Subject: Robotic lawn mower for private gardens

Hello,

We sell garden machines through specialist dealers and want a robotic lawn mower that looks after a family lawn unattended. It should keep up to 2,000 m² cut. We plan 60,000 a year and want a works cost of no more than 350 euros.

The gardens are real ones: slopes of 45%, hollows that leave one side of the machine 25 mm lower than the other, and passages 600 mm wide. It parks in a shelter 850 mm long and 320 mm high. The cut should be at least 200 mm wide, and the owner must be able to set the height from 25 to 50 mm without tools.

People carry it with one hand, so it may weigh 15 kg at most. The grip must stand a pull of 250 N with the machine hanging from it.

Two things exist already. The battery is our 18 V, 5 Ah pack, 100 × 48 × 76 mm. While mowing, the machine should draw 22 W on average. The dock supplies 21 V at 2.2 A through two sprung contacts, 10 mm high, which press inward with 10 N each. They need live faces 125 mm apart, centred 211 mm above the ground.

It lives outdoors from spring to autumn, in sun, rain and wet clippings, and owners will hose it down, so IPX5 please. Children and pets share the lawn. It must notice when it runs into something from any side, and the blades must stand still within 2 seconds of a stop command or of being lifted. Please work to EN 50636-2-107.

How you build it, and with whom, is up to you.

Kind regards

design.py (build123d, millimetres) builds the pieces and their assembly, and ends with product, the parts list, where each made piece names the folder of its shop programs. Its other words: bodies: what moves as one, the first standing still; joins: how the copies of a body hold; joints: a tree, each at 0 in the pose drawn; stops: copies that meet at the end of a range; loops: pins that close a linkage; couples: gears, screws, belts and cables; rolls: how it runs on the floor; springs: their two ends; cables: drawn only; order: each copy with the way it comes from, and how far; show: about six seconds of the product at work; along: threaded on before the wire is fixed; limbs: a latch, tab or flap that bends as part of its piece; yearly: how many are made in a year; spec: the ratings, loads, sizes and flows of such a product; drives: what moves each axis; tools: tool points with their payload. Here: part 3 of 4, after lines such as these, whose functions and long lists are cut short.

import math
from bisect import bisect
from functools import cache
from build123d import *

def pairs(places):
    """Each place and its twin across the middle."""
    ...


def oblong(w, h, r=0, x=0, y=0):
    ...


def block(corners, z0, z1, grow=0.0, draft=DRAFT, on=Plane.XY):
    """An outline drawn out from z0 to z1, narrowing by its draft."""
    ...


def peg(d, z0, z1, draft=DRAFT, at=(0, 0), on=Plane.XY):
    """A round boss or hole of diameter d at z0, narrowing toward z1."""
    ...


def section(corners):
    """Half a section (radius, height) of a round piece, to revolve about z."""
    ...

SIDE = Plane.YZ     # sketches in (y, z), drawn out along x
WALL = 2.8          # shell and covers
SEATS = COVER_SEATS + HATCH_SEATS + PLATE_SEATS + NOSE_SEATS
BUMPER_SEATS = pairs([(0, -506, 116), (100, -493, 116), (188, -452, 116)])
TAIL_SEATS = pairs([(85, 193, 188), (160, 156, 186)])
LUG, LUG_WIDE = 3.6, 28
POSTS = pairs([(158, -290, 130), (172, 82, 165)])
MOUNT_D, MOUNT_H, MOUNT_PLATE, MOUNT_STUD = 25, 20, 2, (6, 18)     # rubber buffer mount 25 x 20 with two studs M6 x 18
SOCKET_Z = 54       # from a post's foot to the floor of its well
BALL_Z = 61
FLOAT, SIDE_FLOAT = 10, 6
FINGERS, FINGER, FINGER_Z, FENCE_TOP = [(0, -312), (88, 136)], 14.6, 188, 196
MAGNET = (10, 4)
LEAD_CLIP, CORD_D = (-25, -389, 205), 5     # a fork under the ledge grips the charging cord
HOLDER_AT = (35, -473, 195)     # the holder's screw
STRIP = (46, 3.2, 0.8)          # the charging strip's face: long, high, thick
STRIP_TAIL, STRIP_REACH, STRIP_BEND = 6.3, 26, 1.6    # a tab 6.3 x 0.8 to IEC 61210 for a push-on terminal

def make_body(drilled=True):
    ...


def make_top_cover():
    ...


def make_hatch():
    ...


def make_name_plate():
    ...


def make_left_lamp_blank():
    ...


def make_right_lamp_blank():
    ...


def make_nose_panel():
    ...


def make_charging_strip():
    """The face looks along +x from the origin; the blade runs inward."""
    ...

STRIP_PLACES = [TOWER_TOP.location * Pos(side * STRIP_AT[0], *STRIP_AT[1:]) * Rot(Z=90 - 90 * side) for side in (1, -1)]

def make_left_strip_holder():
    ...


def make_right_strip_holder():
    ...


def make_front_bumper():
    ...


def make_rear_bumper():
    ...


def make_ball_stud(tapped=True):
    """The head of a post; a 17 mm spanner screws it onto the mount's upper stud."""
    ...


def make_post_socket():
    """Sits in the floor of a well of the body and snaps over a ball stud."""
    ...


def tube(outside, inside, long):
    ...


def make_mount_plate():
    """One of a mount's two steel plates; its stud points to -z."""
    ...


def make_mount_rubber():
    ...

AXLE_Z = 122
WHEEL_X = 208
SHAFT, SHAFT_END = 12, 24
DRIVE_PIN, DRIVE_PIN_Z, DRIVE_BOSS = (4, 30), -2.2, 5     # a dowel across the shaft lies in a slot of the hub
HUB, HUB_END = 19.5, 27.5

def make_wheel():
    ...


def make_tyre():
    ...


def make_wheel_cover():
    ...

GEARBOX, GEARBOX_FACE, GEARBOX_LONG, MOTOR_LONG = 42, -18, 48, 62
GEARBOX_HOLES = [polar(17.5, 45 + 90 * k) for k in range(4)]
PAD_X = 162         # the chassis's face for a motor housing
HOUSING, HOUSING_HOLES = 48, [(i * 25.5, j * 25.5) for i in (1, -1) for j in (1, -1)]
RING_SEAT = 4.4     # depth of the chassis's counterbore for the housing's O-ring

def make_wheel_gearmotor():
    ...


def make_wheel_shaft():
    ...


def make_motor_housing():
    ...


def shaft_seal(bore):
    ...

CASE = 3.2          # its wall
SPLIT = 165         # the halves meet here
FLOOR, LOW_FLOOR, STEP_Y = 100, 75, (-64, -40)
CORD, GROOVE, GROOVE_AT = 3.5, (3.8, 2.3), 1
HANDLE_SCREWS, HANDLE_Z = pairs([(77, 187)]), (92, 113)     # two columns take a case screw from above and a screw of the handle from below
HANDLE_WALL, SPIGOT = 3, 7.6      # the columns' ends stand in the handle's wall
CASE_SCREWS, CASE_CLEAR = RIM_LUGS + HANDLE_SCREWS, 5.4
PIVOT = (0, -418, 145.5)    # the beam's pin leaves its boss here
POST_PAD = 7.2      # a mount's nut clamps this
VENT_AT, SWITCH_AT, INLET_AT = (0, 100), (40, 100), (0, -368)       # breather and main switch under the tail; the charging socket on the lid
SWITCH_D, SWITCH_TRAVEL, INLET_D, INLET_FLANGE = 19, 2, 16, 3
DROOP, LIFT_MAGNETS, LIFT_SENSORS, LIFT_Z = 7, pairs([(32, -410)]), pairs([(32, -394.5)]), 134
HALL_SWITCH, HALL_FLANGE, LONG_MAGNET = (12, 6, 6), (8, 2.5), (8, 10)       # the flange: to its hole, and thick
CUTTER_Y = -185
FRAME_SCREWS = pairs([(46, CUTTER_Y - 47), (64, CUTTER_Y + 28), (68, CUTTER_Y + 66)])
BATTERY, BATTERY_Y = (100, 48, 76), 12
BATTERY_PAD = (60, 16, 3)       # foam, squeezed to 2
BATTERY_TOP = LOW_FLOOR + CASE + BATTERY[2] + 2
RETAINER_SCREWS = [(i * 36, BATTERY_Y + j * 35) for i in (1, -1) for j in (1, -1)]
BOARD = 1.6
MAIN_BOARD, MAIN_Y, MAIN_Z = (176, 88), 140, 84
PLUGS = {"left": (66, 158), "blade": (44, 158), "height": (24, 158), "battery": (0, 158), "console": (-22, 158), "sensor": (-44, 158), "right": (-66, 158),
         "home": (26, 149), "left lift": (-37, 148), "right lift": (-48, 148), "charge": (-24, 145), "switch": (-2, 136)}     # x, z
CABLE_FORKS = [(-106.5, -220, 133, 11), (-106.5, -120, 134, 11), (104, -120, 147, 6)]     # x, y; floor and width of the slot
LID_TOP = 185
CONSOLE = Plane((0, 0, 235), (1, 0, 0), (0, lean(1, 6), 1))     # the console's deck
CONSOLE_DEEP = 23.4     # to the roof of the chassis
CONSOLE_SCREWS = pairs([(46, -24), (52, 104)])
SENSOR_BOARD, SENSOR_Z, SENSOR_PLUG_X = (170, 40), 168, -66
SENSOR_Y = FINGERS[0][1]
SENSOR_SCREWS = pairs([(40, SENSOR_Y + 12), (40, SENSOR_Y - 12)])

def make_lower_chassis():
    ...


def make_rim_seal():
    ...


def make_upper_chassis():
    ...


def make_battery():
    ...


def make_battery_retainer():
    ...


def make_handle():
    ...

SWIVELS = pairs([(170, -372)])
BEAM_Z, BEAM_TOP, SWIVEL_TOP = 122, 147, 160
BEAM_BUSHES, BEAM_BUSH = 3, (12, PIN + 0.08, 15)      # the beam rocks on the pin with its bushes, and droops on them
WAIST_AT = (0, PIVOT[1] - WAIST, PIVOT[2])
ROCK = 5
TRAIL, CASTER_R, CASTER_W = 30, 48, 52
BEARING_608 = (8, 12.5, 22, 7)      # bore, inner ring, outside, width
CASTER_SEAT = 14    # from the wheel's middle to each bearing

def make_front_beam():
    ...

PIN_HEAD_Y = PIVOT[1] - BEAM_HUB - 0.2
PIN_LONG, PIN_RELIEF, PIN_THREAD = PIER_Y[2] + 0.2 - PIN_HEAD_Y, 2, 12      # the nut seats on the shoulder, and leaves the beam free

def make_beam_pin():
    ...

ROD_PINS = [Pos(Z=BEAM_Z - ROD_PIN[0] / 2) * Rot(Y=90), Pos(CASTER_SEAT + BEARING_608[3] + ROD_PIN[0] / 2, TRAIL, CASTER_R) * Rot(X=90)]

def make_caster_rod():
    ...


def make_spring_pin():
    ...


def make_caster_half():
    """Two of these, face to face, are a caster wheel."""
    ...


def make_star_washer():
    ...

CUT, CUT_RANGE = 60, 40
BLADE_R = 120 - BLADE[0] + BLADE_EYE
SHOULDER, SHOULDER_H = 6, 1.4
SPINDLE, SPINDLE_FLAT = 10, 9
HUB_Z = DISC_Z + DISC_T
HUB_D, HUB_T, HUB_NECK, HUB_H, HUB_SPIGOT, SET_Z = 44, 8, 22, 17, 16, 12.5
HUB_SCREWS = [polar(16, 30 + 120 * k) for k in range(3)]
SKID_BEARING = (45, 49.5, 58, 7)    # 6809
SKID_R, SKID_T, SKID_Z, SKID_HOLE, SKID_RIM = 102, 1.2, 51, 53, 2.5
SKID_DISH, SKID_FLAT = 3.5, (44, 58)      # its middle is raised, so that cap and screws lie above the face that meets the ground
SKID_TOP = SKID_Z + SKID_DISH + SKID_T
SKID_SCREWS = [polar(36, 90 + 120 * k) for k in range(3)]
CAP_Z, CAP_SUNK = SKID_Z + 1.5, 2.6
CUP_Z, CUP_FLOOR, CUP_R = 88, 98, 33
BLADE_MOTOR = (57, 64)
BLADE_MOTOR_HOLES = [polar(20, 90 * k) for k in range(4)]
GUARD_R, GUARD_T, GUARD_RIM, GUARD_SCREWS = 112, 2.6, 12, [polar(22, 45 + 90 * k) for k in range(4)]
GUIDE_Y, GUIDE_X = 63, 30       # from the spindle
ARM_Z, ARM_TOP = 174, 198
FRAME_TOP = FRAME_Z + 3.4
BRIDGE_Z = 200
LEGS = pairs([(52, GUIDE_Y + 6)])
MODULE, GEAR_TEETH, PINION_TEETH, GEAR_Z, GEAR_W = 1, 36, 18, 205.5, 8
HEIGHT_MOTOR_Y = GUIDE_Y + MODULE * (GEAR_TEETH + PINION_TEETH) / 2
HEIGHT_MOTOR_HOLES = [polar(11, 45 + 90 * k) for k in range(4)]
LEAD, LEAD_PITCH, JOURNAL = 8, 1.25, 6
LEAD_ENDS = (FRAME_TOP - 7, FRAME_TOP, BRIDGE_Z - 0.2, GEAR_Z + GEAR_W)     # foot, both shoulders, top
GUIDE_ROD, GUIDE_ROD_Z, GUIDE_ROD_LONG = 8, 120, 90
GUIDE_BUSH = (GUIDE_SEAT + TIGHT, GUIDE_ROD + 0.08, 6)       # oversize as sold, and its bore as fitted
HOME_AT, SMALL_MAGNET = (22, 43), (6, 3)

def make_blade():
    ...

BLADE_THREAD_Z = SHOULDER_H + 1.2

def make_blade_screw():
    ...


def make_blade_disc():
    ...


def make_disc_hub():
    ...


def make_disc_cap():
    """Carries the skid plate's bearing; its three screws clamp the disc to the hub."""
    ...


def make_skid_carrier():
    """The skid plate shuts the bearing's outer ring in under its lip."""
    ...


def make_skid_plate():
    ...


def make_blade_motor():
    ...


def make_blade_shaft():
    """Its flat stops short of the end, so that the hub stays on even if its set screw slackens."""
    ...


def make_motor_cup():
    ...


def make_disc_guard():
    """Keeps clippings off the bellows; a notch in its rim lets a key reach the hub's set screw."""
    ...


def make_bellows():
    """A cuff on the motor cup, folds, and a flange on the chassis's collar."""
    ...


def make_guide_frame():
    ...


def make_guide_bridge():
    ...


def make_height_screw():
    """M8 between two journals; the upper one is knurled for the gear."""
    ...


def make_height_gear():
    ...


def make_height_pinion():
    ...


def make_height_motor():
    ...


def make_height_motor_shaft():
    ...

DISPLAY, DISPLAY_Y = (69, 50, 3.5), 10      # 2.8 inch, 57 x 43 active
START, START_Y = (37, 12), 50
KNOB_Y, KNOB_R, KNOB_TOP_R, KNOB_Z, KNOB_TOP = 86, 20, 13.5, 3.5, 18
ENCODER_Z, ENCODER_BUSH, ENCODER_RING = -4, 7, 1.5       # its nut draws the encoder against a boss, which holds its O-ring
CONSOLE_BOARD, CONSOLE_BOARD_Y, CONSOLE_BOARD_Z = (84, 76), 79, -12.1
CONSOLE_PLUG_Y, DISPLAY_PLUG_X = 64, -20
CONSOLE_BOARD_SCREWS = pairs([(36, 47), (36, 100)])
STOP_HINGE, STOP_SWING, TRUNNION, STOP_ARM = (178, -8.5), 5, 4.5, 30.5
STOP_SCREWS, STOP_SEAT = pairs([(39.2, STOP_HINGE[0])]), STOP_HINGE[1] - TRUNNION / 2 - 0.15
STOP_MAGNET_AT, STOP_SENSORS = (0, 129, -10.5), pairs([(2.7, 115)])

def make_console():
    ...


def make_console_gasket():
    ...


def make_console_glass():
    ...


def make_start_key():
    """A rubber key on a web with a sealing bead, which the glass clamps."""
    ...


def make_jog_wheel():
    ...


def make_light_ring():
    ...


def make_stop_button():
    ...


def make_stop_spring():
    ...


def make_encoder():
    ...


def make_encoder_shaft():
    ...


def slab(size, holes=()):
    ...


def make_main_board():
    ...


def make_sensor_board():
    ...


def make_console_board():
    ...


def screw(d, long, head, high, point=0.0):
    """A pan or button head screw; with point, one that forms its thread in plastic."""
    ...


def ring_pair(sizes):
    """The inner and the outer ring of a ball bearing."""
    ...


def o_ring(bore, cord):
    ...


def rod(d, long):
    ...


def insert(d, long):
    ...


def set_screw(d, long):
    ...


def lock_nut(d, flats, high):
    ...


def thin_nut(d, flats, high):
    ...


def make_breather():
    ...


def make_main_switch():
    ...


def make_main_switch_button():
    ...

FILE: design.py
def make_charging_socket():
    with BuildPart() as socket:
        with BuildSketch():
            RegularPolygon(9.5, 6, major_radius=False)
        extrude(amount=INLET_FLANGE)
        add([peg(INLET_D, 0, -10, 0), peg(12, INLET_FLANGE, INLET_FLANGE + 8, 0)])
    return socket.part


def make_charging_plug():
    """Its coupling nut stands on z = 0, and its cord leaves along +x."""
    with BuildPart() as plug:
        revolve(section([(6, 0), (7.5, 0), (7.5, 9), (6, 9), (6, 20, 2), (0, 20), (0, 8.5), (6, 8.5)]), Axis.Z)
        add(peg(10, 0, 20, 3, (0, 14.5), SIDE))
    return plug.part


def make_lift_sensor():
    reach, thick = HALL_FLANGE
    with BuildPart() as sensor:
        add([slab(HALL_SWITCH), block(oblong(8, reach + 2, 2, 0, reach / 2 + 3), 0, thick, 0, 0)])
        with Locations((0, reach)):
            Hole(1.6)
    return sensor.part


def make_bellows_tie():
    with BuildPart() as tie:
        add([tube(2 * CUP_R + 6.4, 2 * CUP_R + 4, 4.8), block(oblong(8, 5.6, 1, 0, CUP_R + 5), 0, 6, 0, 0)])
    return tie.part


# ---------------------------------------------------------------- places
UPSIDE_DOWN = Rot(X=180)
WHEELS = [Plane((side * WHEEL_X, 0, AXLE_Z), (0, side, 0), (side, 0, 0)).location for side in (1, -1)]
CASTERS = [Pos(x, y + TRAIL, CASTER_R) * Rot(Y=turn) for x, y in SWIVELS for turn in (90, -90)]
SWIVEL_SEATS = [place for x, y in SWIVELS for place in (Pos(x, y, BEAM_Z + BEARING_608[3]) * UPSIDE_DOWN, Pos(x, y, SWIVEL_TOP - BEARING_608[3]))]
CASTER_BEARINGS = SWIVEL_SEATS + [place * Pos(Z=CASTER_SEAT) for place in CASTERS]
BEAM_PIN_AT = Pos(0, PIN_HEAD_Y, PIVOT[2]) * Rot(X=-90)
GEARBOX_SEATS = [place * Pos(*p, GEARBOX_FACE + 3) for place in WHEELS for p in GEARBOX_HOLES]
CUTTER = Pos(Y=CUTTER_Y)
BLADE_MOTOR_SEATS = [CUTTER * Pos(*p, CUP_FLOOR - 3) * UPSIDE_DOWN for p in BLADE_MOTOR_HOLES]
BLADES = [CUTTER * Rot(Z=30 + 120 * k) * Pos(BLADE_R, 0, CUT) for k in range(3)]
HEIGHT_SCREW, HEIGHT_MOTOR = CUTTER * Pos(Y=GUIDE_Y), CUTTER * Pos(0, HEIGHT_MOTOR_Y, BRIDGE_Z)
DECK_AT = CONSOLE.location
ENCODER = DECK_AT * Pos(0, KNOB_Y, ENCODER_Z)
MAIN_AT = Pos(0, MAIN_Y + BOARD / 2, MAIN_Z + MAIN_BOARD[1] / 2) * Rot(X=90)
VENT, SWITCH = (Pos(*p, LOW_FLOOR) * UPSIDE_DOWN for p in (VENT_AT, SWITCH_AT))
INLET = Pos(*INLET_AT, LID_TOP)
INLET_PLUG = INLET * Pos(Z=INLET_FLANGE) * Rot(Z=150)
BEHIND_WALL = Pos(Z=-CASE) * UPSIDE_DOWN
SHELL_SCREWS = ([Pos(x, y, z - WALL) * UPSIDE_DOWN for x, y, z in SEATS] + [Pos(x, y + LUG, z) * Rot(X=-90) for x, y, z in BUMPER_SEATS]
                + [Pos(x, y - LUG, z) * Rot(X=90) for x, y, z in TAIL_SEATS] + [Pos(p) * UPSIDE_DOWN for p in pairs([HOLDER_AT])])


if __name__ == "__main__":
    short_screw, long_screw, small_screw = screw(4.2, 13, 8, 3.5, 3.4), screw(4.2, 16, 8, 3.5, 3.4), screw(2.9, 9.5, 5.5, 2.4, 2.3)

    motor_screw, disc_screw, wheel_screw, height_motor_screw = screw(4, 10, 7.6, 2.2), screw(4, 20, 7.6, 2.2), screw(6, 16, 10.5, 3.3), screw(3, 6, 5.7, 1.65)
    caster_inner, caster_outer = ring_pair(BEARING_608)
    skid_inner, skid_outer = ring_pair(SKID_BEARING)
    stud, socket, strip = make_ball_stud(), make_post_socket(), make_charging_strip()
    mount_plate, mount_rubber, mount_washer, mount_nut = make_mount_plate(), make_mount_rubber(), tube(12, 6.4, 1.6), lock_nut(6, 10, 7)
    wheel, tyre, wheel_cover, housing, gearmotor, wheel_shaft = make_wheel(), make_tyre(), make_wheel_cover(), make_motor_housing(), make_wheel_gearmotor(), make_wheel_shaft()
    caster_rod, caster_half, star_washer, blade, blade_screw = make_caster_rod(), make_caster_half(), make_star_washer(), make_blade(), make_blade_screw()
    wheel_seal, housing_ring, wheel_washer, stop_washer, handle_washer = shaft_seal(SHAFT), o_ring(HOUSING, 2.5), tube(18, 6.4, 1.6), tube(12, 3.2, 1), tube(12, 4.3, 1)
    guide_rod, blade_insert, drive_pin, spring_pin, bonded_seal = rod(GUIDE_ROD, GUIDE_ROD_LONG), insert(4, 8), rod(*DRIVE_PIN), make_spring_pin(), tube(7, 4, 1)
    guide_bush, beam_bush, swivel_spacer = tube(*GUIDE_BUSH), tube(*BEAM_BUSH), tube(12, 8.4, SWIVEL_TOP - BEAM_Z - 2 * BEARING_608[3])
    lift_sensor, lift_magnet, shell_magnet = make_lift_sensor(), rod(*LONG_MAGNET), rod(*MAGNET)
    assembly = Compound(children=[
        Pos() * make_lower_chassis(),  # Lower chassis-1
        Pos() * make_upper_chassis(),  # Upper chassis-1
        Pos(Z=SPLIT - GROOVE[1] / 2) * make_rim_seal(),  # Rim seal-1
        *[Pos(*p, SPLIT + CASE) * long_screw for p in CASE_SCREWS],  # Case screw
        Pos() * make_handle(),  # Handle-1
        *[Pos(*p, HANDLE_Z[1] - HANDLE_WALL) * UPSIDE_DOWN * handle_washer for p in HANDLE_SCREWS],  # Handle washer
        *[Pos(*p, HANDLE_Z[1] - HANDLE_WALL - 1) * UPSIDE_DOWN * long_screw for p in HANDLE_SCREWS],  # Handle screw
        VENT * make_breather(),  # Breather-1
        VENT * BEHIND_WALL * thin_nut(12, 17, 4.5),  # Gland nut-1
        SWITCH * make_main_switch(),  # Main switch-1
        SWITCH * make_main_switch_button(),  # Main switch button-1
        SWITCH * BEHIND_WALL * thin_nut(SWITCH_D, 22, 3),  # Main switch nut-1
        INLET * make_charging_socket(),  # Charging socket-1
        INLET * BEHIND_WALL * thin_nut(INLET_D, 19, 3),  # Socket nut-1
        INLET_PLUG * make_charging_plug(),  # Charging plug-1
        *[Pos(*p, LIFT_Z) * lift_sensor for p in LIFT_SENSORS],  # Lift sensor
        *[Pos(x, y + HALL_FLANGE[0], LIFT_Z + HALL_FLANGE[1]) * small_screw for x, y in LIFT_SENSORS],  # Lift sensor screw
        Pos(0, BATTERY_Y, LOW_FLOOR + CASE) * make_battery(),  # Battery-1
        Pos(0, BATTERY_Y, BATTERY_TOP) * make_battery_retainer(),  # Battery retainer-1
        Pos(0, BATTERY_Y, LOW_FLOOR + CASE + BATTERY[2]) * slab(BATTERY_PAD),  # Battery pad-1
        *[Pos(*p, BATTERY_TOP + 3) * short_screw for p in RETAINER_SCREWS],  # Retainer screw
        MAIN_AT * make_main_board(),  # Main board-1
        Pos(0, SENSOR_Y, SENSOR_Z) * make_sensor_board(),  # Sensor board-1
        *[Pos(*p, SENSOR_Z) * UPSIDE_DOWN * small_screw for p in SENSOR_SCREWS],  # Sensor board screw

        *[place * housing for place in WHEELS],  # Motor housing
        *[place * gearmotor for place in WHEELS],  # Wheel motor
        *[place * wheel_shaft for place in WHEELS],  # Wheel shaft
        *[place * Pos(Z=DRIVE_PIN_Z) * Rot(Y=90) * Pos(Z=-DRIVE_PIN[1] / 2) * drive_pin for place in WHEELS],  # Drive pin
        *[place * bonded_seal for place in GEARBOX_SEATS + BLADE_MOTOR_SEATS],  # Screw seal
        *[place * Pos(Z=1) * motor_screw for place in GEARBOX_SEATS],  # Gearbox screw
        *[place * Pos(Z=GEARBOX_FACE + 3) * wheel_seal for place in WHEELS],  # Wheel seal
        *[place * Pos(Z=PAD_X - WHEEL_X - RING_SEAT + 1.7) * housing_ring for place in WHEELS],  # Housing O-ring
        *[place * Pos(*p, PAD_X - WHEEL_X + 3.5) * short_screw for place in WHEELS for p in HOUSING_HOLES],  # Housing screw
        *[place * wheel for place in WHEELS],  # Wheel
        *[place * tyre for place in WHEELS],  # Tyre
        *[place * Pos(Z=HUB_END) * wheel_washer for place in WHEELS],  # Wheel washer
        *[place * Pos(Z=HUB_END + 1.6) * wheel_screw for place in WHEELS],  # Wheel screw
        *[place * wheel_cover for place in WHEELS],  # Wheel cover

        Pos() * make_front_beam(),  # Front beam-1
        BEAM_PIN_AT * make_beam_pin(),  # Beam pin-1
        BEAM_PIN_AT * Pos(Z=PIN_LONG) * Rot(Z=90) * lock_nut(8, 13, 9.2),  # Beam nut-1
        *[Pos(PIVOT) * Rot(X=90) * Pos(Z=0.1 + k * BEAM_BUSH[2]) * beam_bush for k in range(BEAM_BUSHES)],  # Beam bush
        *[Pos(*p, BEAM_TOP - LONG_MAGNET[1]) * lift_magnet for p in LIFT_MAGNETS],  # Lift magnet
        *[Pos(*p) * caster_rod for p in SWIVELS],  # Caster rod
        *[place * caster_half for place in CASTERS],  # Caster half
        *[place * caster_outer for place in CASTER_BEARINGS],  # Caster bearing outer ring
        *[place * caster_inner for place in CASTER_BEARINGS],  # Caster bearing inner ring
        *[place * Pos(Z=BEARING_608[3]) * star_washer for place in CASTER_BEARINGS[1::2]],  # Star washer
        *[Pos(*p, BEAM_Z + BEARING_608[3]) * swivel_spacer for p in SWIVELS],  # Swivel spacer
        *[Pos(*p) * place * spring_pin for place in ROD_PINS for p in SWIVELS],  # Caster pin

        CUTTER * make_guide_frame(),  # Guide frame-1
        *[Pos(*p, FRAME_TOP) * long_screw for p in FRAME_SCREWS],  # Frame screw
        *[CUTTER * Pos(x, GUIDE_Y, GUIDE_ROD_Z) * guide_rod for x in (GUIDE_X, -GUIDE_X)],  # Guide rod
        CUTTER * make_guide_bridge(),  # Guide bridge-1
        *[CUTTER * Pos(*p, BRIDGE_Z + 3) * short_screw for p in LEGS],  # Bridge screw
        HEIGHT_MOTOR * make_height_motor(),  # Height motor-1
        HEIGHT_MOTOR * make_height_motor_shaft(),  # Height motor shaft-1
        *[HEIGHT_MOTOR * Pos(*p, 3) * height_motor_screw for p in HEIGHT_MOTOR_HOLES],  # Height motor screw
        HEIGHT_MOTOR * Pos(Z=GEAR_Z - BRIDGE_Z) * make_height_pinion(),  # Height pinion-1
        HEIGHT_SCREW * make_height_screw(),  # Height screw-1
        HEIGHT_SCREW * Pos(Z=GEAR_Z) * make_height_gear(),  # Height gear-1
        CUTTER * Pos(*HOME_AT, BRIDGE_Z) * slab(HALL_SWITCH),  # Home sensor-1
        CUTTER * Pos(*HOME_AT, ARM_TOP - SMALL_MAGNET[1]) * rod(*SMALL_MAGNET),  # Home magnet-1
        *[CUTTER * Pos(GUIDE_X, GUIDE_Y, z) * guide_bush for z in (ARM_Z, ARM_TOP - GUIDE_BUSH[2])],  # Guide bush
        CUTTER * make_motor_cup(),  # Motor cup-1
        HEIGHT_SCREW * Pos(Z=ARM_Z) * UPSIDE_DOWN * insert(LEAD, 12),  # Height nut-1
        CUTTER * make_bellows(),  # Bellows-1
        CUTTER * Pos(Z=CUP_Z + 1.5) * make_bellows_tie(),  # Bellows tie-1
        CUTTER * Pos(Z=CUP_FLOOR) * make_blade_motor(),  # Blade motor-1
        CUTTER * Pos(Z=CUP_FLOOR) * make_blade_shaft(),  # Blade motor shaft-1
        *[place * Pos(Z=1) * motor_screw for place in BLADE_MOTOR_SEATS],  # Blade motor screw
        CUTTER * Pos(Z=CUP_FLOOR - 3) * UPSIDE_DOWN * shaft_seal(SPINDLE),  # Spindle seal-1
        CUTTER * Pos(Z=CUP_Z) * make_disc_guard(),  # Disc guard-1
        *[CUTTER * Pos(*p, CUP_Z - GUARD_T) * UPSIDE_DOWN * small_screw for p in GUARD_SCREWS],  # Guard screw
        CUTTER * Pos(Z=HUB_Z) * make_disc_hub(),  # Disc hub-1
        CUTTER * Pos(0, SPINDLE_FLAT - SPINDLE / 2 + 6, HUB_Z + SET_Z) * Rot(X=-90) * set_screw(5, 6),  # Hub set screw-1
        CUTTER * make_blade_disc(),  # Blade disc-1
        *[place * Pos(Z=SHOULDER_H) * UPSIDE_DOWN * blade_insert for place in BLADES],  # Blade insert
        *[place * blade for place in BLADES],  # Blade
        *[place * blade_screw for place in BLADES],  # Blade screw
        CUTTER * make_disc_cap(),  # Disc cap-1
        *[CUTTER * Pos(*p, CAP_Z + CAP_SUNK) * UPSIDE_DOWN * disc_screw for p in HUB_SCREWS],  # Disc screw
        CUTTER * Pos(Z=SKID_TOP) * skid_inner,  # Skid bearing inner ring-1
        CUTTER * Pos(Z=SKID_TOP) * skid_outer,  # Skid bearing outer ring-1
        CUTTER * Pos(Z=SKID_TOP) * make_skid_carrier(),  # Skid carrier-1
        CUTTER * Pos(Z=SKID_Z) * make_skid_plate(),  # Skid plate-1
        *[CUTTER * Pos(*p, SKID_Z + SKID_DISH) * UPSIDE_DOWN * small_screw for p in SKID_SCREWS],  # Skid plate screw

        DECK_AT * make_console(),  # Console-1
        DECK_AT * Pos(Z=-CONSOLE_DEEP) * make_console_gasket(),  # Console gasket-1
        *[DECK_AT * Pos(*p, -CONSOLE_DEEP - CASE) * UPSIDE_DOWN * long_screw for p in CONSOLE_SCREWS],  # Console screw
        DECK_AT * make_console_glass(),  # Console glass-1
        DECK_AT * Pos(0, DISPLAY_Y, -DISPLAY[2]) * slab(DISPLAY),  # Display-1
        DECK_AT * Pos(Y=START_Y) * make_start_key(),  # Start key-1
        DECK_AT * Pos(0, CONSOLE_BOARD_Y, CONSOLE_BOARD_Z) * make_console_board(),  # Console board-1
        *[DECK_AT * Pos(*p, CONSOLE_BOARD_Z) * UPSIDE_DOWN * small_screw for p in CONSOLE_BOARD_SCREWS],  # Console board screw
        ENCODER * make_encoder(),  # Encoder-1
        ENCODER * make_encoder_shaft(),  # Encoder shaft-1
        ENCODER * Pos(Z=0.385 * ENCODER_RING) * o_ring(ENCODER_BUSH, ENCODER_RING),  # Encoder O-ring-1
        DECK_AT * Pos(Y=KNOB_Y) * thin_nut(ENCODER_BUSH, 10, 2),  # Encoder nut-1
        DECK_AT * Pos(Y=KNOB_Y) * make_jog_wheel(),  # Jog wheel-1
        DECK_AT * Pos(0, KNOB_Y, KNOB_TOP - 1.2) * make_light_ring(),  # Light ring-1
        DECK_AT * make_stop_button(),  # Stop button-1
        DECK_AT * Pos(*STOP_MAGNET_AT[:2], -CONSOLE_DEEP) * make_stop_spring(),  # Stop spring-1
        DECK_AT * Pos(STOP_MAGNET_AT) * rod(*LONG_MAGNET),  # Stop magnet-1
        *[DECK_AT * Pos(*p, STOP_SEAT) * UPSIDE_DOWN * stop_washer for p in STOP_SCREWS],  # Stop washer
        *[DECK_AT * Pos(*p, STOP_SEAT - 1) * UPSIDE_DOWN * small_screw for p in STOP_SCREWS],  # Stop screw

        *[Pos(p) * mount_plate for p in POSTS],  # Mount foot
        *[Pos(p) * mount_rubber for p in POSTS],  # Mount rubber
        *[Pos(x, y, z + MOUNT_H) * UPSIDE_DOWN * mount_plate for x, y, z in POSTS],  # Mount head
        *[Pos(x, y, z - POST_PAD) * UPSIDE_DOWN * mount_washer for x, y, z in POSTS],  # Mount washer
        *[Pos(x, y, z - POST_PAD - 1.6) * UPSIDE_DOWN * mount_nut for x, y, z in POSTS],  # Mount nut
        *[Pos(x, y, z + MOUNT_H) * stud for x, y, z in POSTS],  # Ball stud
        *[Pos(x, y, z + SOCKET_Z) * socket for x, y, z in POSTS],  # Post socket
        Pos() * make_body(),  # Body-1
        *[Pos(*p, FINGER_Z) * shell_magnet for p in FINGERS],  # Shell magnet
        Pos() * make_top_cover(),  # Top cover-1
        Pos() * make_hatch(),  # Hatch-1
        Pos() * make_name_plate(),  # Name plate-1
        Pos() * make_left_lamp_blank(),  # Left lamp blank-1
        Pos() * make_right_lamp_blank(),  # Right lamp blank-1
        Pos() * make_nose_panel(),  # Nose panel-1
        Pos() * make_left_strip_holder(),  # Left strip holder-1
        Pos() * make_right_strip_holder(),  # Right strip holder-1
        *[place * strip for place in STRIP_PLACES],  # Charging strip
        Pos() * make_front_bumper(),  # Front bumper-1
        Pos() * make_rear_bumper(),  # Rear bumper-1
        *[place * short_screw for place in SHELL_SCREWS],  # Shell screw
    ])


# ---------------------------------------------------------------- the product
def copies(name, *numbers):
    """One number counts the copies; two give the first and the last."""
    first, last = (1, *numbers)[-2:] if numbers else (1, 1)
    return [f"{name}-{k}" for k in range(first, last + 1)]


def one(*names):
    return [f"{name}-1" for name in names]


def made(name, material, finish, **more):
    return {name: {"folder": name.lower().replace(" ", "_"), "material": material, "finish": finish, **more}}


def bought(names, what, **more):
    return {name: {"bought": what, **more} for name in names.split(", ")}


def tapped(d, pitch, places, z0, z1, male=False):
    return [{"male": male, "d": d, "pitch": pitch, "from": [x, y, z0], "to": [x, y, z1]} for x, y in places]


def spot(place, *local):
    return list((place * Pos(*local)).position)


def put(what, way=None, travel=40, **more):
    return {"put": what if isinstance(what, list) else [what], **({"from": list(way), "travel": travel} if way else {}), **more}


def group(name, *steps):
    return {"group": name, "steps": list(steps)}


def hinge(name, on, at, axis, **more):
    return {"name": name, "type": "hinge", "on": on, "moves": name, "at": list(at), "axis": list(axis), **more}


def bearing(n):
    return [f"Caster bearing outer ring-{n}", f"Caster bearing inner ring-{n}"]


def cable(d, finish, *points):
    """Points (x, y, z) on the chassis, or (x, y, z, body); the cable runs smoothly through them."""
    spots = [Vector(p[:3]) for p in points]
    ways = [((b - a).normalized() + (c - b).normalized()).normalized() for a, b, c in zip(spots, spots[1:], spots[2:])]
    first, last = (spots[1] - spots[0]).normalized(), (spots[-1] - spots[-2]).normalized()
    ways = [first * 2 * first.dot(ways[0]) - ways[0], *ways, last * 2 * last.dot(ways[-1]) - ways[-1]]
    return {"d": d, "finish": finish, "through": [[p[3] if len(p) > 3 else "chassis", list(p[:3]), list(way)] for p, way in zip(points, ways)]}


UP, DOWN, AHEAD, BEHIND, ACROSS = (0, 0, 1), (0, 0, -1), (0, -1, 0), (0, 1, 0), (1, 0, 0)
OFF_DECK, UNDER_DECK = tuple(CONSOLE.z_dir), tuple(-CONSOLE.z_dir)
SIDES = [(1, "left", (1, 0, 0), (-1, 0, 0)), (2, "right", (-1, 0, 0), (1, 0, 0))]       # copy, name, outward, inward
MATT, GLOSS, BLACK, PALE, GREEN = "#4a4b4d plastic", "#38393c gloss plastic", "#1c1c1d plastic", "#b4b5b6 plastic", "#1f6b3a plastic"
WHEEL_DRIVE = "brushless planetary gear motor 42 mm, 18 V 30 W, 100:1, 35 rpm, 4.5 N m, with Hall sensors, output ball bearings and a cross-drilled shaft"
BLADE_DRIVE = "brushless motor 57 mm, 18 V 60 W, 2500 rpm, 0.2 N m, with Hall sensors and ball bearings"
HEIGHT_DRIVE = "DC motor with planetary gearbox, 28 mm, 18 V 6 W, 220 rpm, 0.12 N m, with a two-channel Hall encoder"
JOG = "sealed jog encoder 12 mm with push switch, M7 bush and a knurled, flatted shaft, 20 detents, 5 V 10 mA"
MAIN_SWITCH = "sealed latching push switch 19 mm, IP67, 15 A 24 V DC, with O-ring and leads to a 2-pole JST VH plug"
MOUNT = "rubber buffer mount 25 x 20 M6, two studs 18 mm"
SKID_RACE = "ball bearing 6809-2RZ, 45 x 58 x 7, stainless, with non-contact seals"
PLATED = {"finish": "zinc steel"}       # what the weather reaches
AXIS = [(0, 0)]
BALLS = [[x, y, z + BALL_Z] for x, y, z in POSTS]
SWAY = round(math.degrees(math.asin(FLOAT / (BALL_Z - MOUNT_H / 2))), 1)    # the four posts bend alike, and the shell stays level

PIECES = {
    **made("Body", "ASA", MATT), **made("Top cover", "ASA", GLOSS), **made("Hatch", "ASA", MATT), **made("Name plate", "ASA", GLOSS),
    **made("Left lamp blank", "ASA", BLACK), **made("Right lamp blank", "ASA", BLACK), **made("Nose panel", "ASA", MATT),
    **made("Left strip holder", "ASA", MATT), **made("Right strip holder", "ASA", MATT), **made("Charging strip", "phosphor bronze", "phosphor bronze"),
    **made("Front bumper", "ASA", MATT), **made("Rear bumper", "ASA", MATT),
    **made("Ball stud", "acetal (POM)", BLACK, threads=tapped(6, 1, AXIS, 0, MOUNT_STUD[1] + 2)), **made("Post socket", "rubber EPDM", "black rubber"),
    **made("Lower chassis", "PP-GF30", BLACK), **made("Upper chassis", "PP-GF30", BLACK), **made("Handle", "PP-GF30", BLACK), **made("Battery retainer", "PP-GF30", BLACK),
    **made("Main board", "FR4", GREEN), **made("Sensor board", "FR4", GREEN), **made("Console board", "FR4", GREEN),
    **made("Motor housing", "PA6-GF30", BLACK), **made("Wheel", "PP-GF30", PALE), **made("Tyre", "TPE", "black rubber"), **made("Wheel cover", "ASA", MATT),
    **made("Front beam", "PA6-GF30", BLACK), **made("Beam pin", "bolt steel 23MnB4", "zinc steel", threads=tapped(8, 1.25, AXIS, PIN_LONG + PIN_RELIEF, PIN_LONG + PIN_THREAD, True)),
    **made("Caster rod", "stainless steel 304", "stainless steel"), **made("Caster half", "ASA", BLACK),
    **made("Guide frame", "PA6-GF30", BLACK), **made("Guide bridge", "PA6-GF30", BLACK), **made("Motor cup", "PA6-GF30", BLACK), **made("Bellows", "rubber EPDM", "black rubber"),
    **made("Height screw", "stainless steel 303", "stainless steel", threads=tapped(LEAD, LEAD_PITCH, AXIS, *LEAD_ENDS[1:3], True)),
    **made("Height gear", "acetal (POM)", "white plastic"), **made("Height pinion", "acetal (POM)", "white plastic"),
    **made("Disc hub", "aluminium 6061-T6", "aluminium"), **made("Blade disc", "PA6-GF30", BLACK), **made("Disc cap", "PA6-GF30", BLACK),
    **made("Blade", "stainless steel 420", "stainless steel"), **made("Blade screw", "bolt steel 23MnB4", "zinc steel", threads=tapped(4, 0.7, AXIS, BLADE_THREAD_Z, SHOULDER_H + 8, True)),
    **made("Disc guard", "PP-GF30", BLACK), **made("Skid carrier", "PA6-GF30", BLACK), **made("Skid plate", "aluminium 5052-H32", "aluminium"),
    **made("Console", "ASA", "#2c2d2f plastic"), **made("Console gasket", "foam", "black foam"), **made("Console glass", "PC", "#0b0c0e gloss plastic"), **made("Start key", "silicone", "#2a2b2d rubber"),
    **made("Jog wheel", "PC-ABS", "#303133 plastic"), **made("Light ring", "PC", "#d8dadc plastic"), **made("Stop button", "ASA", "#d44a38 plastic"), **made("Stop spring", "stainless steel 304", "stainless steel"),
    **bought("Shell screw, Retainer screw, Housing screw, Bridge screw", "TAPPING 4.2x13"),
    **bought("Case screw, Frame screw, Console screw, Handle screw", "TAPPING 4.2x16"),
    **bought("Sensor board screw, Console board screw, Skid plate screw, Guard screw, Stop screw, Lift sensor screw", "TAPPING 2.9x9.5"),
    # Screws in metal threads are fitted with threadlocker.
    **bought("Gearbox screw, Blade motor screw", "ISO7380 M4x10", **PLATED), **bought("Disc screw", "ISO7380 M4x20", **PLATED), **bought("Wheel screw", "ISO7380 M6x16", **PLATED),
    **bought("Height motor screw", "ISO7380 M3x6"), **bought("Hub set screw", "ISO4026 M5x6", **PLATED), **bought("Guide rod", "ISO2338 8x90"),
    **bought("Height nut", "INSERT M8x12"), **bought("Blade insert", "INSERT M4x8"), **bought("Shell magnet", "MAGNET 10x4"), **bought("Stop magnet, Lift magnet", "MAGNET 8x10"), **bought("Home magnet", "MAGNET 6x3"),
    **bought("Housing O-ring", "ORING 48x2.5"), **bought("Encoder O-ring", "ORING 7x1.5"), **bought("Caster bearing outer ring, Caster bearing inner ring", "BEARING 608-2RS"),
    **bought("Mount washer", "ISO7089 M6"), **bought("Mount nut", "ISO7040 M6"), **bought("Beam nut", "ISO7040 M8"),
    **bought("Mount foot, Mount head", MOUNT, material="zinc steel", finish="zinc steel", grams=11.3, threads=tapped(6, 1, AXIS, 0, -MOUNT_STUD[1], True)),
    **bought("Mount rubber", MOUNT, material="rubber, 55 shore a", finish="black rubber", grams=8.8, flexible=True),
    **bought("Drive pin", "hardened dowel pin 4 m6 x 30, steel, ISO 8734", material="hardened steel, 60 HRC", finish="ground steel", grams=2.96),
    **bought("Caster pin", "slotted spring pin ISO 8752 2.5 x 12, heavy duty, stainless", material="stainless spring steel 301", finish="stainless steel", grams=0.27, flexible=True),
    **bought("Swivel spacer", "spacer sleeve for M8, 12 outside x 24, aluminium", material="aluminium", finish="aluminium", grams=3.7),
    **bought("Screw seal", "bonded seal M4, 7 outside x 1, nitrile", material="zinc steel", finish="zinc steel", grams=0.15),
    **bought("Battery pad", "self-adhesive foam pad 60 x 16 x 3, EPDM", material="foam", finish="black foam", grams=0.4),
    **bought("Wheel washer", "large or penny washer ISO7093 M6, 18 x 1.6, zinc steel", material="steel", finish="zinc steel", grams=2.8),
    **bought("Handle washer", "large or penny washer ISO7093 M4, 12 x 1, zinc steel", material="steel", finish="zinc steel", grams=0.8),
    **bought("Stop washer", "penny washer for M3, 3.2 x 12 x 1, stainless", material="stainless steel", finish="stainless steel", grams=0.8),
    **bought("Star washer", "push-on star washer for an 8 mm shaft, stainless", material="stainless steel", finish="stainless steel", grams=0.4),
    **bought("Skid bearing outer ring", SKID_RACE, material="stainless steel", finish="stainless steel", grams=25),
    **bought("Skid bearing inner ring", SKID_RACE, material="stainless steel", finish="stainless steel", grams=15),
    **bought("Wheel seal", "rotary shaft seal 12 x 22 x 7, type A, nbr", material="rubber", finish="black rubber", grams=4.1),
    **bought("Spindle seal", "rotary shaft seal 10 x 22 x 7, type A, nbr", material="rubber", finish="black rubber", grams=4.5),
    **bought("Rim seal", "sealing cord 3.5 mm, closed-cell EPDM sponge", material="foam", finish="black foam", grams=7.5),
    **bought("Bellows tie", "low-head cable tie, 4.8 wide, nylon", material="PA6", finish="black plastic", grams=1.8),
    **bought("Charging socket", "circular panel connector M12, 2 poles, 63 V 4 A, IP67, with an M16 shank, O-ring and leads of 0.5 mm2 to a 2-pole JST XA plug", material="brass", finish="nickel plated", grams=22,
             threads=tapped(INLET_D, 1.5, AXIS, 0, -10, True) + tapped(12, 1, AXIS, INLET_FLANGE, INLET_FLANGE + 8, True)),
    **bought("Socket nut", "gland lock nut M16 x 1.5, brass", material="brass", finish="nickel plated", grams=2.8, threads=tapped(INLET_D, 1.5, AXIS, 0, 3)),
    **bought("Charging plug", "angled cord plug M12 with coupling nut, 2 poles, 63 V 4 A, IP67, with a cord to two latching 6.3 receptacles", material="TPU", finish="black plastic", grams=9, threads=tapped(12, 1, AXIS, 0, 8.5)),
    **bought("Main switch", MAIN_SWITCH, material="stainless steel", finish="stainless steel", grams=18, threads=tapped(SWITCH_D, 1, AXIS, 0, -14, True)),
    **bought("Main switch button", MAIN_SWITCH, material="stainless steel", finish="stainless steel", grams=3),
    **bought("Main switch nut", "panel nut M19 x 1, brass", material="brass", finish="nickel plated", grams=3.4, threads=tapped(SWITCH_D, 1, AXIS, 0, 3)),
    **bought("Encoder nut", "panel nut M7 x 0.75, brass", material="brass", finish="nickel plated", grams=0.8, threads=tapped(ENCODER_BUSH, 0.75, AXIS, 0, 2)),
    **bought("Breather", "pressure vent M12 x 1.5 with O-ring and PTFE membrane", material="PA6", finish="black plastic", grams=3, threads=tapped(12, 1.5, AXIS, 0, -8, True)),
    **bought("Gland nut", "gland lock nut M12 x 1.5, nylon", material="PA6", finish="black plastic", grams=1, threads=tapped(12, 1.5, AXIS, 0, 4.5)),
    **bought("Battery", "lithium-ion battery pack 18 V 5 Ah, ten 18650 cells, with protection circuit and thermistor", material="ABS", finish="#30343a plastic", grams=620),
    **bought("Wheel motor", WHEEL_DRIVE, material="steel", finish="zinc steel", grams=700, threads=tapped(4, 0.7, GEARBOX_HOLES, GEARBOX_FACE, GEARBOX_FACE - 10)),
    **bought("Wheel shaft", WHEEL_DRIVE, material="steel", finish="stainless steel", grams=50, threads=tapped(6, 1, AXIS, SHAFT_END, SHAFT_END - 16)),
    **bought("Blade motor", BLADE_DRIVE, material="steel", finish="aluminium", grams=700, threads=tapped(4, 0.7, BLADE_MOTOR_HOLES, 0, 8)),
    **bought("Blade motor shaft", BLADE_DRIVE, material="steel", finish="stainless steel", grams=48),
    **bought("Height motor", HEIGHT_DRIVE, material="steel", finish="zinc steel", grams=154, threads=tapped(3, 0.5, HEIGHT_MOTOR_HOLES, 0, -5)),
    **bought("Height motor shaft", HEIGHT_DRIVE, material="steel", finish="stainless steel", grams=6),
    **bought("Home sensor", "potted unipolar Hall switch, 3.3 V, 3 mT, with leads to a 3-pole plug", material="PA6", finish="black plastic", grams=0.8),
    **bought("Lift sensor", "potted unipolar Hall switch with a screw flange, 3.3 V, 3 mT, with leads to a 3-pole plug", material="PA6", finish="black plastic", grams=1),
    **bought("Guide bush", "polymer plain bush, 8 bore, 10 outside, 6 long", material="acetal (POM)", finish="#d8c890 plastic", grams=0.25),
    **bought("Beam bush", "polymer plain bush, 10 bore, 12 outside, 15 long", material="acetal (POM)", finish="#d8c890 plastic", grams=0.7),
    **bought("Display", "colour TFT display 2.8 inch, 320 x 240, 3.3 V, with a flat cable of 60 mm", material="glass", finish="black plastic", grams=22),
    **bought("Encoder", JOG, material="zinc", finish="zinc steel", grams=4.5, threads=tapped(ENCODER_BUSH, 0.75, AXIS, 2, 7, True)), **bought("Encoder shaft", JOG, material="aluminium", finish="aluminium", grams=1.4),
}

BODIES = {
    "chassis": one("Lower chassis"),
    "shell": [*one("Body", "Top cover", "Hatch", "Name plate", "Left lamp blank", "Right lamp blank", "Nose panel", "Left strip holder", "Right strip holder", "Front bumper", "Rear bumper"),
              *copies("Shell magnet", 2), *copies("Charging strip", 2), *copies("Post socket", 4), *copies("Shell screw", len(SHELL_SCREWS))],
    **{f"post {k}": [f"Ball stud-{k}", f"Mount head-{k}"] for k in range(1, 5)},
    "beam bushes": copies("Beam bush", BEAM_BUSHES),
    "beam": ["Front beam-1", *copies("Lift magnet", 2), *copies("Caster bearing outer ring", 4)],
    "cutting height": [*one("Motor cup", "Height nut", "Bellows", "Bellows tie", "Blade motor", "Spindle seal", "Disc guard", "Home magnet"), *copies("Guide bush", 2), *copies("Blade motor screw", 4),
                       *copies("Screw seal", 9, 12), *copies("Guard screw", 4)],
    "height screw": one("Height screw", "Height gear"),
    "height motor": one("Height motor shaft", "Height pinion"),
    "spindle": [*one("Blade motor shaft", "Disc hub", "Hub set screw", "Blade disc", "Disc cap", "Skid bearing inner ring"), *copies("Blade insert", 3), *copies("Blade screw", 3), *copies("Disc screw", 3)],
    "skid plate": [*one("Skid plate", "Skid carrier", "Skid bearing outer ring"), *copies("Skid plate screw", 3)],
    **{f"blade {k}": [f"Blade-{k}"] for k in (1, 2, 3)},
    "stop button": one("Stop button", "Stop magnet"),
    "main switch": one("Main switch button"),
    "jog wheel": one("Jog wheel", "Light ring", "Encoder shaft"),
}

JOINTS = [
    # The mounts bend every way, about 6 N a mm for the whole shell; only the bump from ahead or behind is a joint
    *[hinge(f"post {k}", "chassis", (x, y, z + MOUNT_H / 2), ACROSS, flexes=f"Mount rubber-{k}", range=[-SWAY, SWAY]) for k, (x, y, z) in enumerate(POSTS, 1)],
    {"name": "shell", "type": "ball", "on": "post 1", "moves": "shell", "at": BALLS[0], "axis": list(UP), "range": [-SWAY, SWAY]},
    # The beam rocks with its bushes on uneven ground, and droops on them by its own weight when the mower is lifted
    hinge("beam bushes", "chassis", PIVOT, BEHIND, range=[-ROCK, ROCK], holds_by="load", lifted=True),
    hinge("beam", "beam bushes", WAIST_AT, ACROSS, range=[-DROOP, 0], holds_by="load", lifted=True),
    {"name": "cutting height", "type": "slide", "on": "chassis", "moves": "cutting height", "at": spot(HEIGHT_SCREW, 0, 0, ARM_Z), "axis": list(UP), "range": [-CUT_RANGE, 0]},
    hinge("height screw", "chassis", spot(HEIGHT_SCREW, 0, 0, BRIDGE_Z), UP),
    hinge("height motor", "chassis", HEIGHT_MOTOR.position, UP),
    hinge("spindle", "cutting height", spot(CUTTER, 0, 0, CUP_FLOOR), UP),
    hinge("skid plate", "spindle", spot(CUTTER, 0, 0, SKID_TOP), UP),
    *[hinge(f"blade {k}", "spindle", place.position, UP) for k, place in enumerate(BLADES, 1)],
    hinge("stop button", "chassis", spot(DECK_AT, 0, *STOP_HINGE), ACROSS, range=[0, STOP_SWING]),
    {"name": "main switch", "type": "slide", "on": "chassis", "moves": "main switch", "at": list(SWITCH.position), "axis": list(UP), "range": [0, SWITCH_TRAVEL], "holds_by": one("Main switch", "Main switch button")},
    hinge("jog wheel", "chassis", ENCODER.position, OFF_DECK),
]
# The pressed rods and bearing rings are also shut in along their axes; the guide bushes are pushed home at each end of the travel.
JOINS = [
    ["Battery pad-1", "Battery-1", "glue"], ["Home sensor-1", "Guide bridge-1", "glue"], ["Home magnet-1", "Motor cup-1", "glue"], ["Height nut-1", "Motor cup-1", "press"], ["Spindle seal-1", "Motor cup-1", "press"],
    ["Height gear-1", "Height screw-1", "press"], ["Height pinion-1", "Height motor shaft-1", "press"], ["Bellows tie-1", "Bellows-1", "tie"], ["Skid bearing inner ring-1", "Disc cap-1", "press"],
    ["Console glass-1", "Console-1", "glue"], ["Display-1", "Console glass-1", "glue"], ["Encoder-1", "Console board-1", "solder"],
    ["Jog wheel-1", "Encoder shaft-1", "press"], ["Light ring-1", "Jog wheel-1", "glue"], ["Stop magnet-1", "Stop button-1", "glue"],
    *[[name, seat, "glue"] for piece, seat in (("Shell magnet", "Body-1"), ("Lift magnet", "Front beam-1")) for name in copies(piece, 2)],
    ["Left lamp blank-1", "Body-1", "glue"], ["Right lamp blank-1", "Body-1", "glue"],
    ["Left strip holder-1", "Charging strip-1", "overmould"], ["Right strip holder-1", "Charging strip-2", "overmould"],
    *[[name, seat, "press"] for name in copies("Guide rod", 2) for seat in one("Guide frame", "Guide bridge")], *[[name, "Blade disc-1", "press"] for name in copies("Blade insert", 3)],
    *[[name, "Motor cup-1", "press"] for name in copies("Guide bush", 2)],
    *[[name, "Body-1", "snap"] for name in copies("Post socket", 4)],
]
DRIVES = [
    {"joint": "spindle", "by": one("Blade motor", "Blade motor shaft"), "rated": 0.2, "peak": 0.36, "speed": 2500 * 6},
    {"joint": "cutting height", "by": one("Height motor", "Height motor shaft"), "rated": 140, "peak": 160, "speed": 2.3},
]
SIDE_STEPS = []
for k, side, outward, inward in SIDES:
    swivel_rings, wheel_rings, halves = (2 * k - 1, 2 * k), (2 * k + 3, 2 * k + 4), copies("Caster half", 2 * k - 1, 2 * k)
    pins, stars = ([f"{name}-{k}", f"{name}-{k + 2}"] for name in ("Caster pin", "Star washer"))       # of the swivel and of the wheel
    BODIES[f"{side} wheel"] = [f"{name}-{k}" for name in ("Wheel", "Tyre", "Wheel cover", "Wheel shaft", "Drive pin", "Wheel washer", "Wheel screw")]
    BODIES[f"{side} swivel"] = [f"Caster rod-{k}", f"Swivel spacer-{k}", *pins, *stars, *[f"Caster bearing inner ring-{n}" for n in swivel_rings + wheel_rings]]
    BODIES[f"{side} caster"] = [*halves, *copies("Caster bearing outer ring", *wheel_rings)]
    JOINTS += [hinge(f"{side} wheel", "chassis", WHEELS[k - 1].position, ACROSS), hinge(f"{side} swivel", "beam", (*SWIVELS[k - 1], BEAM_Z), UP),
               hinge(f"{side} caster", f"{side} swivel", CASTERS[2 * k - 1].position, ACROSS)]
    JOINS += [[f"Tyre-{k}", f"Wheel-{k}", "overmould"], [f"Wheel cover-{k}", f"Wheel-{k}", "snap"], [f"Wheel seal-{k}", f"Motor housing-{k}", "press"], [*halves, "weld"],
              *[[bearing(n)[0], seat, "press"] for n, seat in zip(swivel_rings + wheel_rings, ["Front beam-1"] * 2 + halves)],
              *[[name, f"Caster rod-{k}", "press"] for name in pins + stars], [f"Drive pin-{k}", f"Wheel shaft-{k}", "press"]]
    DRIVES.append({"joint": f"{side} wheel", "by": [f"Wheel motor-{k}", f"Wheel shaft-{k}"], "rated": 4.5, "peak": 9, "speed": 35 * 6})
    SIDE_STEPS += [
        group(f"{side} drive", put(f"Motor housing-{k}"), put([f"Wheel motor-{k}", f"Wheel shaft-{k}"], inward, 90), *[put(copies(name, 4 * k - 3, 4 * k), outward) for name in ("Screw seal", "Gearbox screw")],
              put(f"Wheel seal-{k}", outward, 45), put(f"Drive pin-{k}", BEHIND), put(f"Housing O-ring-{k}", inward, 90)),
        group(f"{side} wheel", put(f"Wheel-{k}"), put(f"Tyre-{k}", outward, 60)),
        group(f"{side} caster wheel", put(halves[0]), put(halves[1], (-1, 0, 0)), put(bearing(wheel_rings[0]), ACROSS), put(bearing(wheel_rings[1]), (-1, 0, 0))),
        group(f"{side} caster", put(f"Caster rod-{k}"), put(pins[0], ACROSS, 20), put(pins[1], BEHIND, 20), put(f"@{side} caster wheel", (-1, 0, 0), 60), put(stars[1], (-1, 0, 0))),
    ]

ORDER = [
    *SIDE_STEPS,
    group("front axle", put("Front beam-1"), put(copies("Lift magnet", 2), UP),
          put(bearing(1), DOWN), put(bearing(3), DOWN), put(copies("Swivel spacer", 2), UP), put(bearing(2), UP), put(bearing(4), UP),
          put("@left caster", DOWN, 60), put("@right caster", DOWN, 60), put(copies("Star washer", 2), UP)),
    group("cutter head", put("Motor cup-1"), put(["Height nut-1", "Guide bush-1"], DOWN), put(["Home magnet-1", "Guide bush-2"], UP),
          put(one("Blade motor", "Blade motor shaft"), UP, 140), put(copies("Screw seal", 9, 12), DOWN), put(copies("Blade motor screw", 4), DOWN),
          put("Spindle seal-1", DOWN), put("Height screw-1", UP, 80)),
    group("bridge", put("Guide bridge-1"), put(one("Height motor", "Height motor shaft"), DOWN), put(copies("Height motor screw", 4), UP), put("Height pinion-1", UP), put("Home sensor-1", UP)),
    group("disc", put("Blade disc-1"), put(copies("Blade insert", 3), DOWN), put(copies("Blade", 3), DOWN), put(copies("Blade screw", 3), DOWN)),
    group("skid", put("Skid carrier-1"), put(one("Skid bearing outer ring", "Skid bearing inner ring"), DOWN), put("Skid plate-1", DOWN), put(copies("Skid plate screw", 3), DOWN), put("Disc cap-1", DOWN)),
    group("window", put("Console glass-1"), put("Display-1", UNDER_DECK)),
    group("jog board", put("Console board-1"), put(one("Encoder", "Encoder shaft"), OFF_DECK), put("Encoder O-ring-1", OFF_DECK)),
    group("button", put("Stop button-1"), put("Stop magnet-1", UNDER_DECK)),
    group("knob", put("Jog wheel-1"), put("Light ring-1", OFF_DECK)),
    group("console", put("Console-1"), put("Start key-1", OFF_DECK), put("@window", OFF_DECK), put("@jog board", UNDER_DECK), put(copies("Console board screw", 4), UNDER_DECK),
          put("Encoder nut-1", OFF_DECK), put("@knob", OFF_DECK), put("@button", UNDER_DECK), put(copies("Stop washer", 2), UNDER_DECK), put(copies("Stop screw", 2), UNDER_DECK)),
    group("lid", put("Upper chassis-1"), put("Sensor board-1", DOWN), put(copies("Sensor board screw", 4), DOWN), put("Charging socket-1", UP), put("Socket nut-1", DOWN),
          put(one("Console gasket", "Stop spring"), OFF_DECK), put("@console", OFF_DECK), put(copies("Console screw", 4), UNDER_DECK)),
    group("left holder", put("Charging strip-1"), put("Left strip holder-1", (1, 0, 0))),
    group("right holder", put("Charging strip-2"), put("Right strip holder-1", (-1, 0, 0))),
    group("nose", put("Nose panel-1"), put("@left holder", (1, 0, 0)), put("@right holder", (-1, 0, 0)), put(copies("Shell screw", len(SHELL_SCREWS) - 1, len(SHELL_SCREWS)), DOWN)),
    group("shell", put("Body-1"), put(copies("Post socket", 4), DOWN), put(copies("Shell magnet", 2), DOWN), put(one("Left lamp blank", "Right lamp blank"), UP),
          *[put(name, UP, 100) for name in (*one("Top cover", "Hatch", "Name plate"), "@nose")], put(copies("Shell screw", len(SEATS)), DOWN),
          put("Front bumper-1", AHEAD, 200), put(copies("Shell screw", len(SEATS) + 1, len(SEATS + BUMPER_SEATS)), BEHIND, 25),
          put("Rear bumper-1", BEHIND, 120), put(copies("Shell screw", len(SEATS + BUMPER_SEATS) + 1, len(SHELL_SCREWS) - 2), AHEAD, 25)),
    put("Lower chassis-1"), put("Breather-1", DOWN), put(one("Main switch", "Main switch button"), DOWN), put(one("Gland nut", "Main switch nut"), UP, 100), put(copies("Lift sensor", 2), UP), put(copies("Lift sensor screw", 2), UP),
    *[put([f"Mount {part}-{k}" for part in ("foot", "rubber", "head")], UP, 60) for k in range(1, 5)], put(copies("Mount washer", 4), DOWN), put(copies("Mount nut", 4), DOWN), put(copies("Ball stud", 4), UP),
    put("Bellows-1", UP, 80), put("Guide frame-1", UP, 80), put(copies("Frame screw", len(FRAME_SCREWS)), UP, 60), put(copies("Guide rod", 2), UP, 100), put("@cutter head", UP, 160), put("Bellows tie-1", in_place="tied"),
    put("@bridge", UP, 80), put(copies("Bridge screw", 2), UP), put("Height gear-1", UP),
    *[step for k, side, outward, _ in SIDES for step in (put(f"@{side} drive", outward, 100), put(copies("Housing screw", 4 * k - 3, 4 * k), outward))],
    put("Battery-1", UP, 100), put("Battery pad-1", UP), put("Battery retainer-1", UP), put(copies("Retainer screw", 4), UP), put("Main board-1", UP, 100),
    put("Rim seal-1", UP), put("@lid", UP, 80), put(copies("Case screw", len(CASE_SCREWS)), UP),
    put("Handle-1", DOWN), put(copies("Handle washer", 2), DOWN), put(copies("Handle screw", 2), DOWN),
    put("@front axle", AHEAD, 90), *[put(name, AHEAD, 60) for name in copies("Beam bush", BEAM_BUSHES)], put("Beam nut-1", DOWN, 60), put("Beam pin-1", AHEAD, 115),
    *[step for k, side, outward, _ in SIDES for step in (put(f"@{side} wheel", outward), *[put(f"{name}-{k}", outward) for name in ("Wheel washer", "Wheel screw", "Wheel cover")])],
    put("Disc guard-1", DOWN), put(copies("Guard screw", 4), DOWN), put("Disc hub-1", DOWN), put("Hub set screw-1", BEHIND, 25), put("@disc", DOWN), put("@skid", DOWN), put(copies("Disc screw", 3), DOWN),
    put("Charging plug-1", UP), put("@shell", UP, 240),     # the plug hangs from the shell on its cord, and is screwed on while the shell is held over the chassis
]


def plug(name):
    """The last two points of a cable to the main board."""
    x, z = PLUGS[name]
    return (x, MAIN_Y - 38, z), (x, MAIN_Y - 12, z)


def along_wall(aside, z):
    """Through the forks on the right of the cutter."""
    return [(x + aside, y, z) for x, y, *_ in CABLE_FORKS[:2]]


CORD_SPLIT = (0, -432, 203, "shell")
# Supply rails
#   21 V, 2.2 A   from the charger in the dock over the charging strips, a 2-core cord, the socket on the lid and its lead to a diode and a transistor;
#                 the controller lets it through only from 0 to 45 C and until the pack is full
#   18 V, 10 A    from the battery over a 3-core lead (plus, thermistor, minus), a 10 A fuse, the main switch (2 cores) and a shunt; feeds all drivers
#   3.3 V, 0.6 A  from a step-down converter, which battery or dock feeds; controller, radio, Hall sensors, display, sensor and console boards
# Loads and sensors
#   wheel motors, 1.7 A, 3.4 A peak   a three-phase driver each; 8 cores (three phases, three Hall signals, 3.3 V, ground)
#   blade motor, 3.3 A, 6 A peak      a three-phase driver and the brake relay; 8 cores, with a loop for the height's travel
#   height motor, 0.3 A, 0.35 A peak  an H-bridge that limits the current; 6 cores (motor, encoder); its pulses count from the home sensor, which has 3 cores
#   lift sensors                      3 cores each, to the stop logic and the controller
#   sensor board                      boundary-wire coils and the shell's front Hall sensor; 7 cores; the rear one and the tilt sensor are on the main board
#   console board                     jog wheel, start key, display and the stop button's two Hall switches; 14 cores, with a loop so that the lid can stand beside the chassis
# Either stop switch, or a broken wire, clears a latch that only the start key sets again. Past the controller, that shuts the gates of the wheels, whose
# drivers then short their windings (5.6 A), and of the height motor; it turns the blade's driver off, and drops the relay, which lays the motor on three
# resistors (5 A, the disc stands within 2 s). Either lift sensor stops the blade in the same way. The controller also stops everything on a lift,
# on a tilt, and when the tail rises while the wheels run without load.
CABLES = [
    cable(5, "red rubber", (0, BATTERY_Y + BATTERY[1] / 2, 142), (0, 60, 144), *plug("battery")),
    cable(5, "black rubber", spot(SWITCH, 0, 0, -32), (SWITCH_AT[0] - 6, SWITCH_AT[1] - 6, 124), (16, 88, 135), *plug("switch")),
    *[cable(5, "grey rubber", (side * (WHEEL_X + GEARBOX_FACE - GEARBOX_LONG - MOTOR_LONG), 0, AXLE_Z), (side * 66, 6, AXLE_Z), (side * 60, 20, AXLE_Z + 3), (side * 59, 36, 132), (side * 63, 66, 150), *plug(name))
      for side, name in ((1, "left"), (-1, "right"))],
    cable(5, "grey rubber", *[(*spot(CUTTER, *p), "cutting height") for p in ((14, -12, CUP_FLOOR + BLADE_MOTOR[1] - 4), (19, -12, 181), (37, -12, 192))],
          (62, -192, 176), (84, -172, 152), (104, -120, 150), (96, -40, 156), (52, 60, 168), *plug("blade")),
    cable(3.5, "grey rubber", spot(HEIGHT_MOTOR, 10, 0, -68.5), (34, -88, 130), (56, -58, 136), (60, -20, 152), (55, 50, 156), *plug("height")),
    cable(2, "black rubber", spot(CUTTER, *HOME_AT, BRIDGE_Z + HALL_SWITCH[2]), (28, -146, 213), (48, -152, 211), (63, -146, 194), (70, -110, 168), (66, -20, 160), (57, 50, 149), *plug("home")),
    *[cable(2, "black rubber", (x, y, LIFT_Z + HALL_SWITCH[2]), (x, y + 8, LIFT_Z + 13), (x - 8, -346, 138), (k - 72, -320, 136), *along_wall(k, 136), (k - 90, -50, 146), (k - 68, 20, 146), (k - 62, 64, 142), *plug(name))
      for (x, y), k, name in zip(LIFT_SENSORS, (2, -2), ("left lift", "right lift"))],
    cable(4, "grey rubber", (SENSOR_PLUG_X, SENSOR_Y + 18, SENSOR_Z + 5), (SENSOR_PLUG_X, SENSOR_Y + 34, SENSOR_Z + 2), *along_wall(0, 150), (-96, -40, 156), (-52, 60, 168), *plug("sensor")),
    cable(4, "grey rubber", spot(DECK_AT, 0, CONSOLE_PLUG_Y, CONSOLE_BOARD_Z - 5), spot(DECK_AT, 0, CONSOLE_PLUG_Y - 4, -38), (8, 30, 184), (24, -20, 180), (18, -50, 180), (-4, -60, 180), (-26, -46, 180),
          (-30, 0, 178), (-24, 60, 170), *plug("console")),
    cable(0.3, "orange plastic", *[spot(DECK_AT, DISPLAY_PLUG_X, y, z) for y, z in ((DISPLAY_Y + DISPLAY[1] / 2 - 3, -DISPLAY[2]), (29, -7), (14, -8), (8, -12), (14, -16), (32, -14), (44, CONSOLE_BOARD_Z - 1))]),
    cable(CORD_D, "black rubber", spot(INLET, 0, 0, -10), (INLET_AT[0] - 6, INLET_AT[1] + 8, 160), (-36, -335, 150), (-78, -290, 144), *along_wall(0, 142), (-92, -45, 150), (-60, 10, 152), (-52, 60, 146), *plug("charge")),
    # The cord lies in a loop on the lid, out of the grass; it is long enough for the shell to be lifted off
    cable(CORD_D, "black rubber", spot(INLET_PLUG, 20, 0, 14.5), (-40, -340, 194), (-52, -305, 188), (-74, -282, 188), (-92, -305, 188), (-76, -345, 189), (-40, -362, 196),
          (LEAD_CLIP[0], LEAD_CLIP[1] + 8, LEAD_CLIP[2], "shell"), (LEAD_CLIP[0], LEAD_CLIP[1] - 8, LEAD_CLIP[2], "shell"), CORD_SPLIT),
    *[cable(2, finish, CORD_SPLIT, (side * 12, -450, 204, "shell"), (*spot(place, 2 - STRIP_REACH, 0, STRIP[2] / 2), "shell")) for side, place, finish in zip((1, -1), STRIP_PLACES, ("red rubber", "black rubber"))],
]
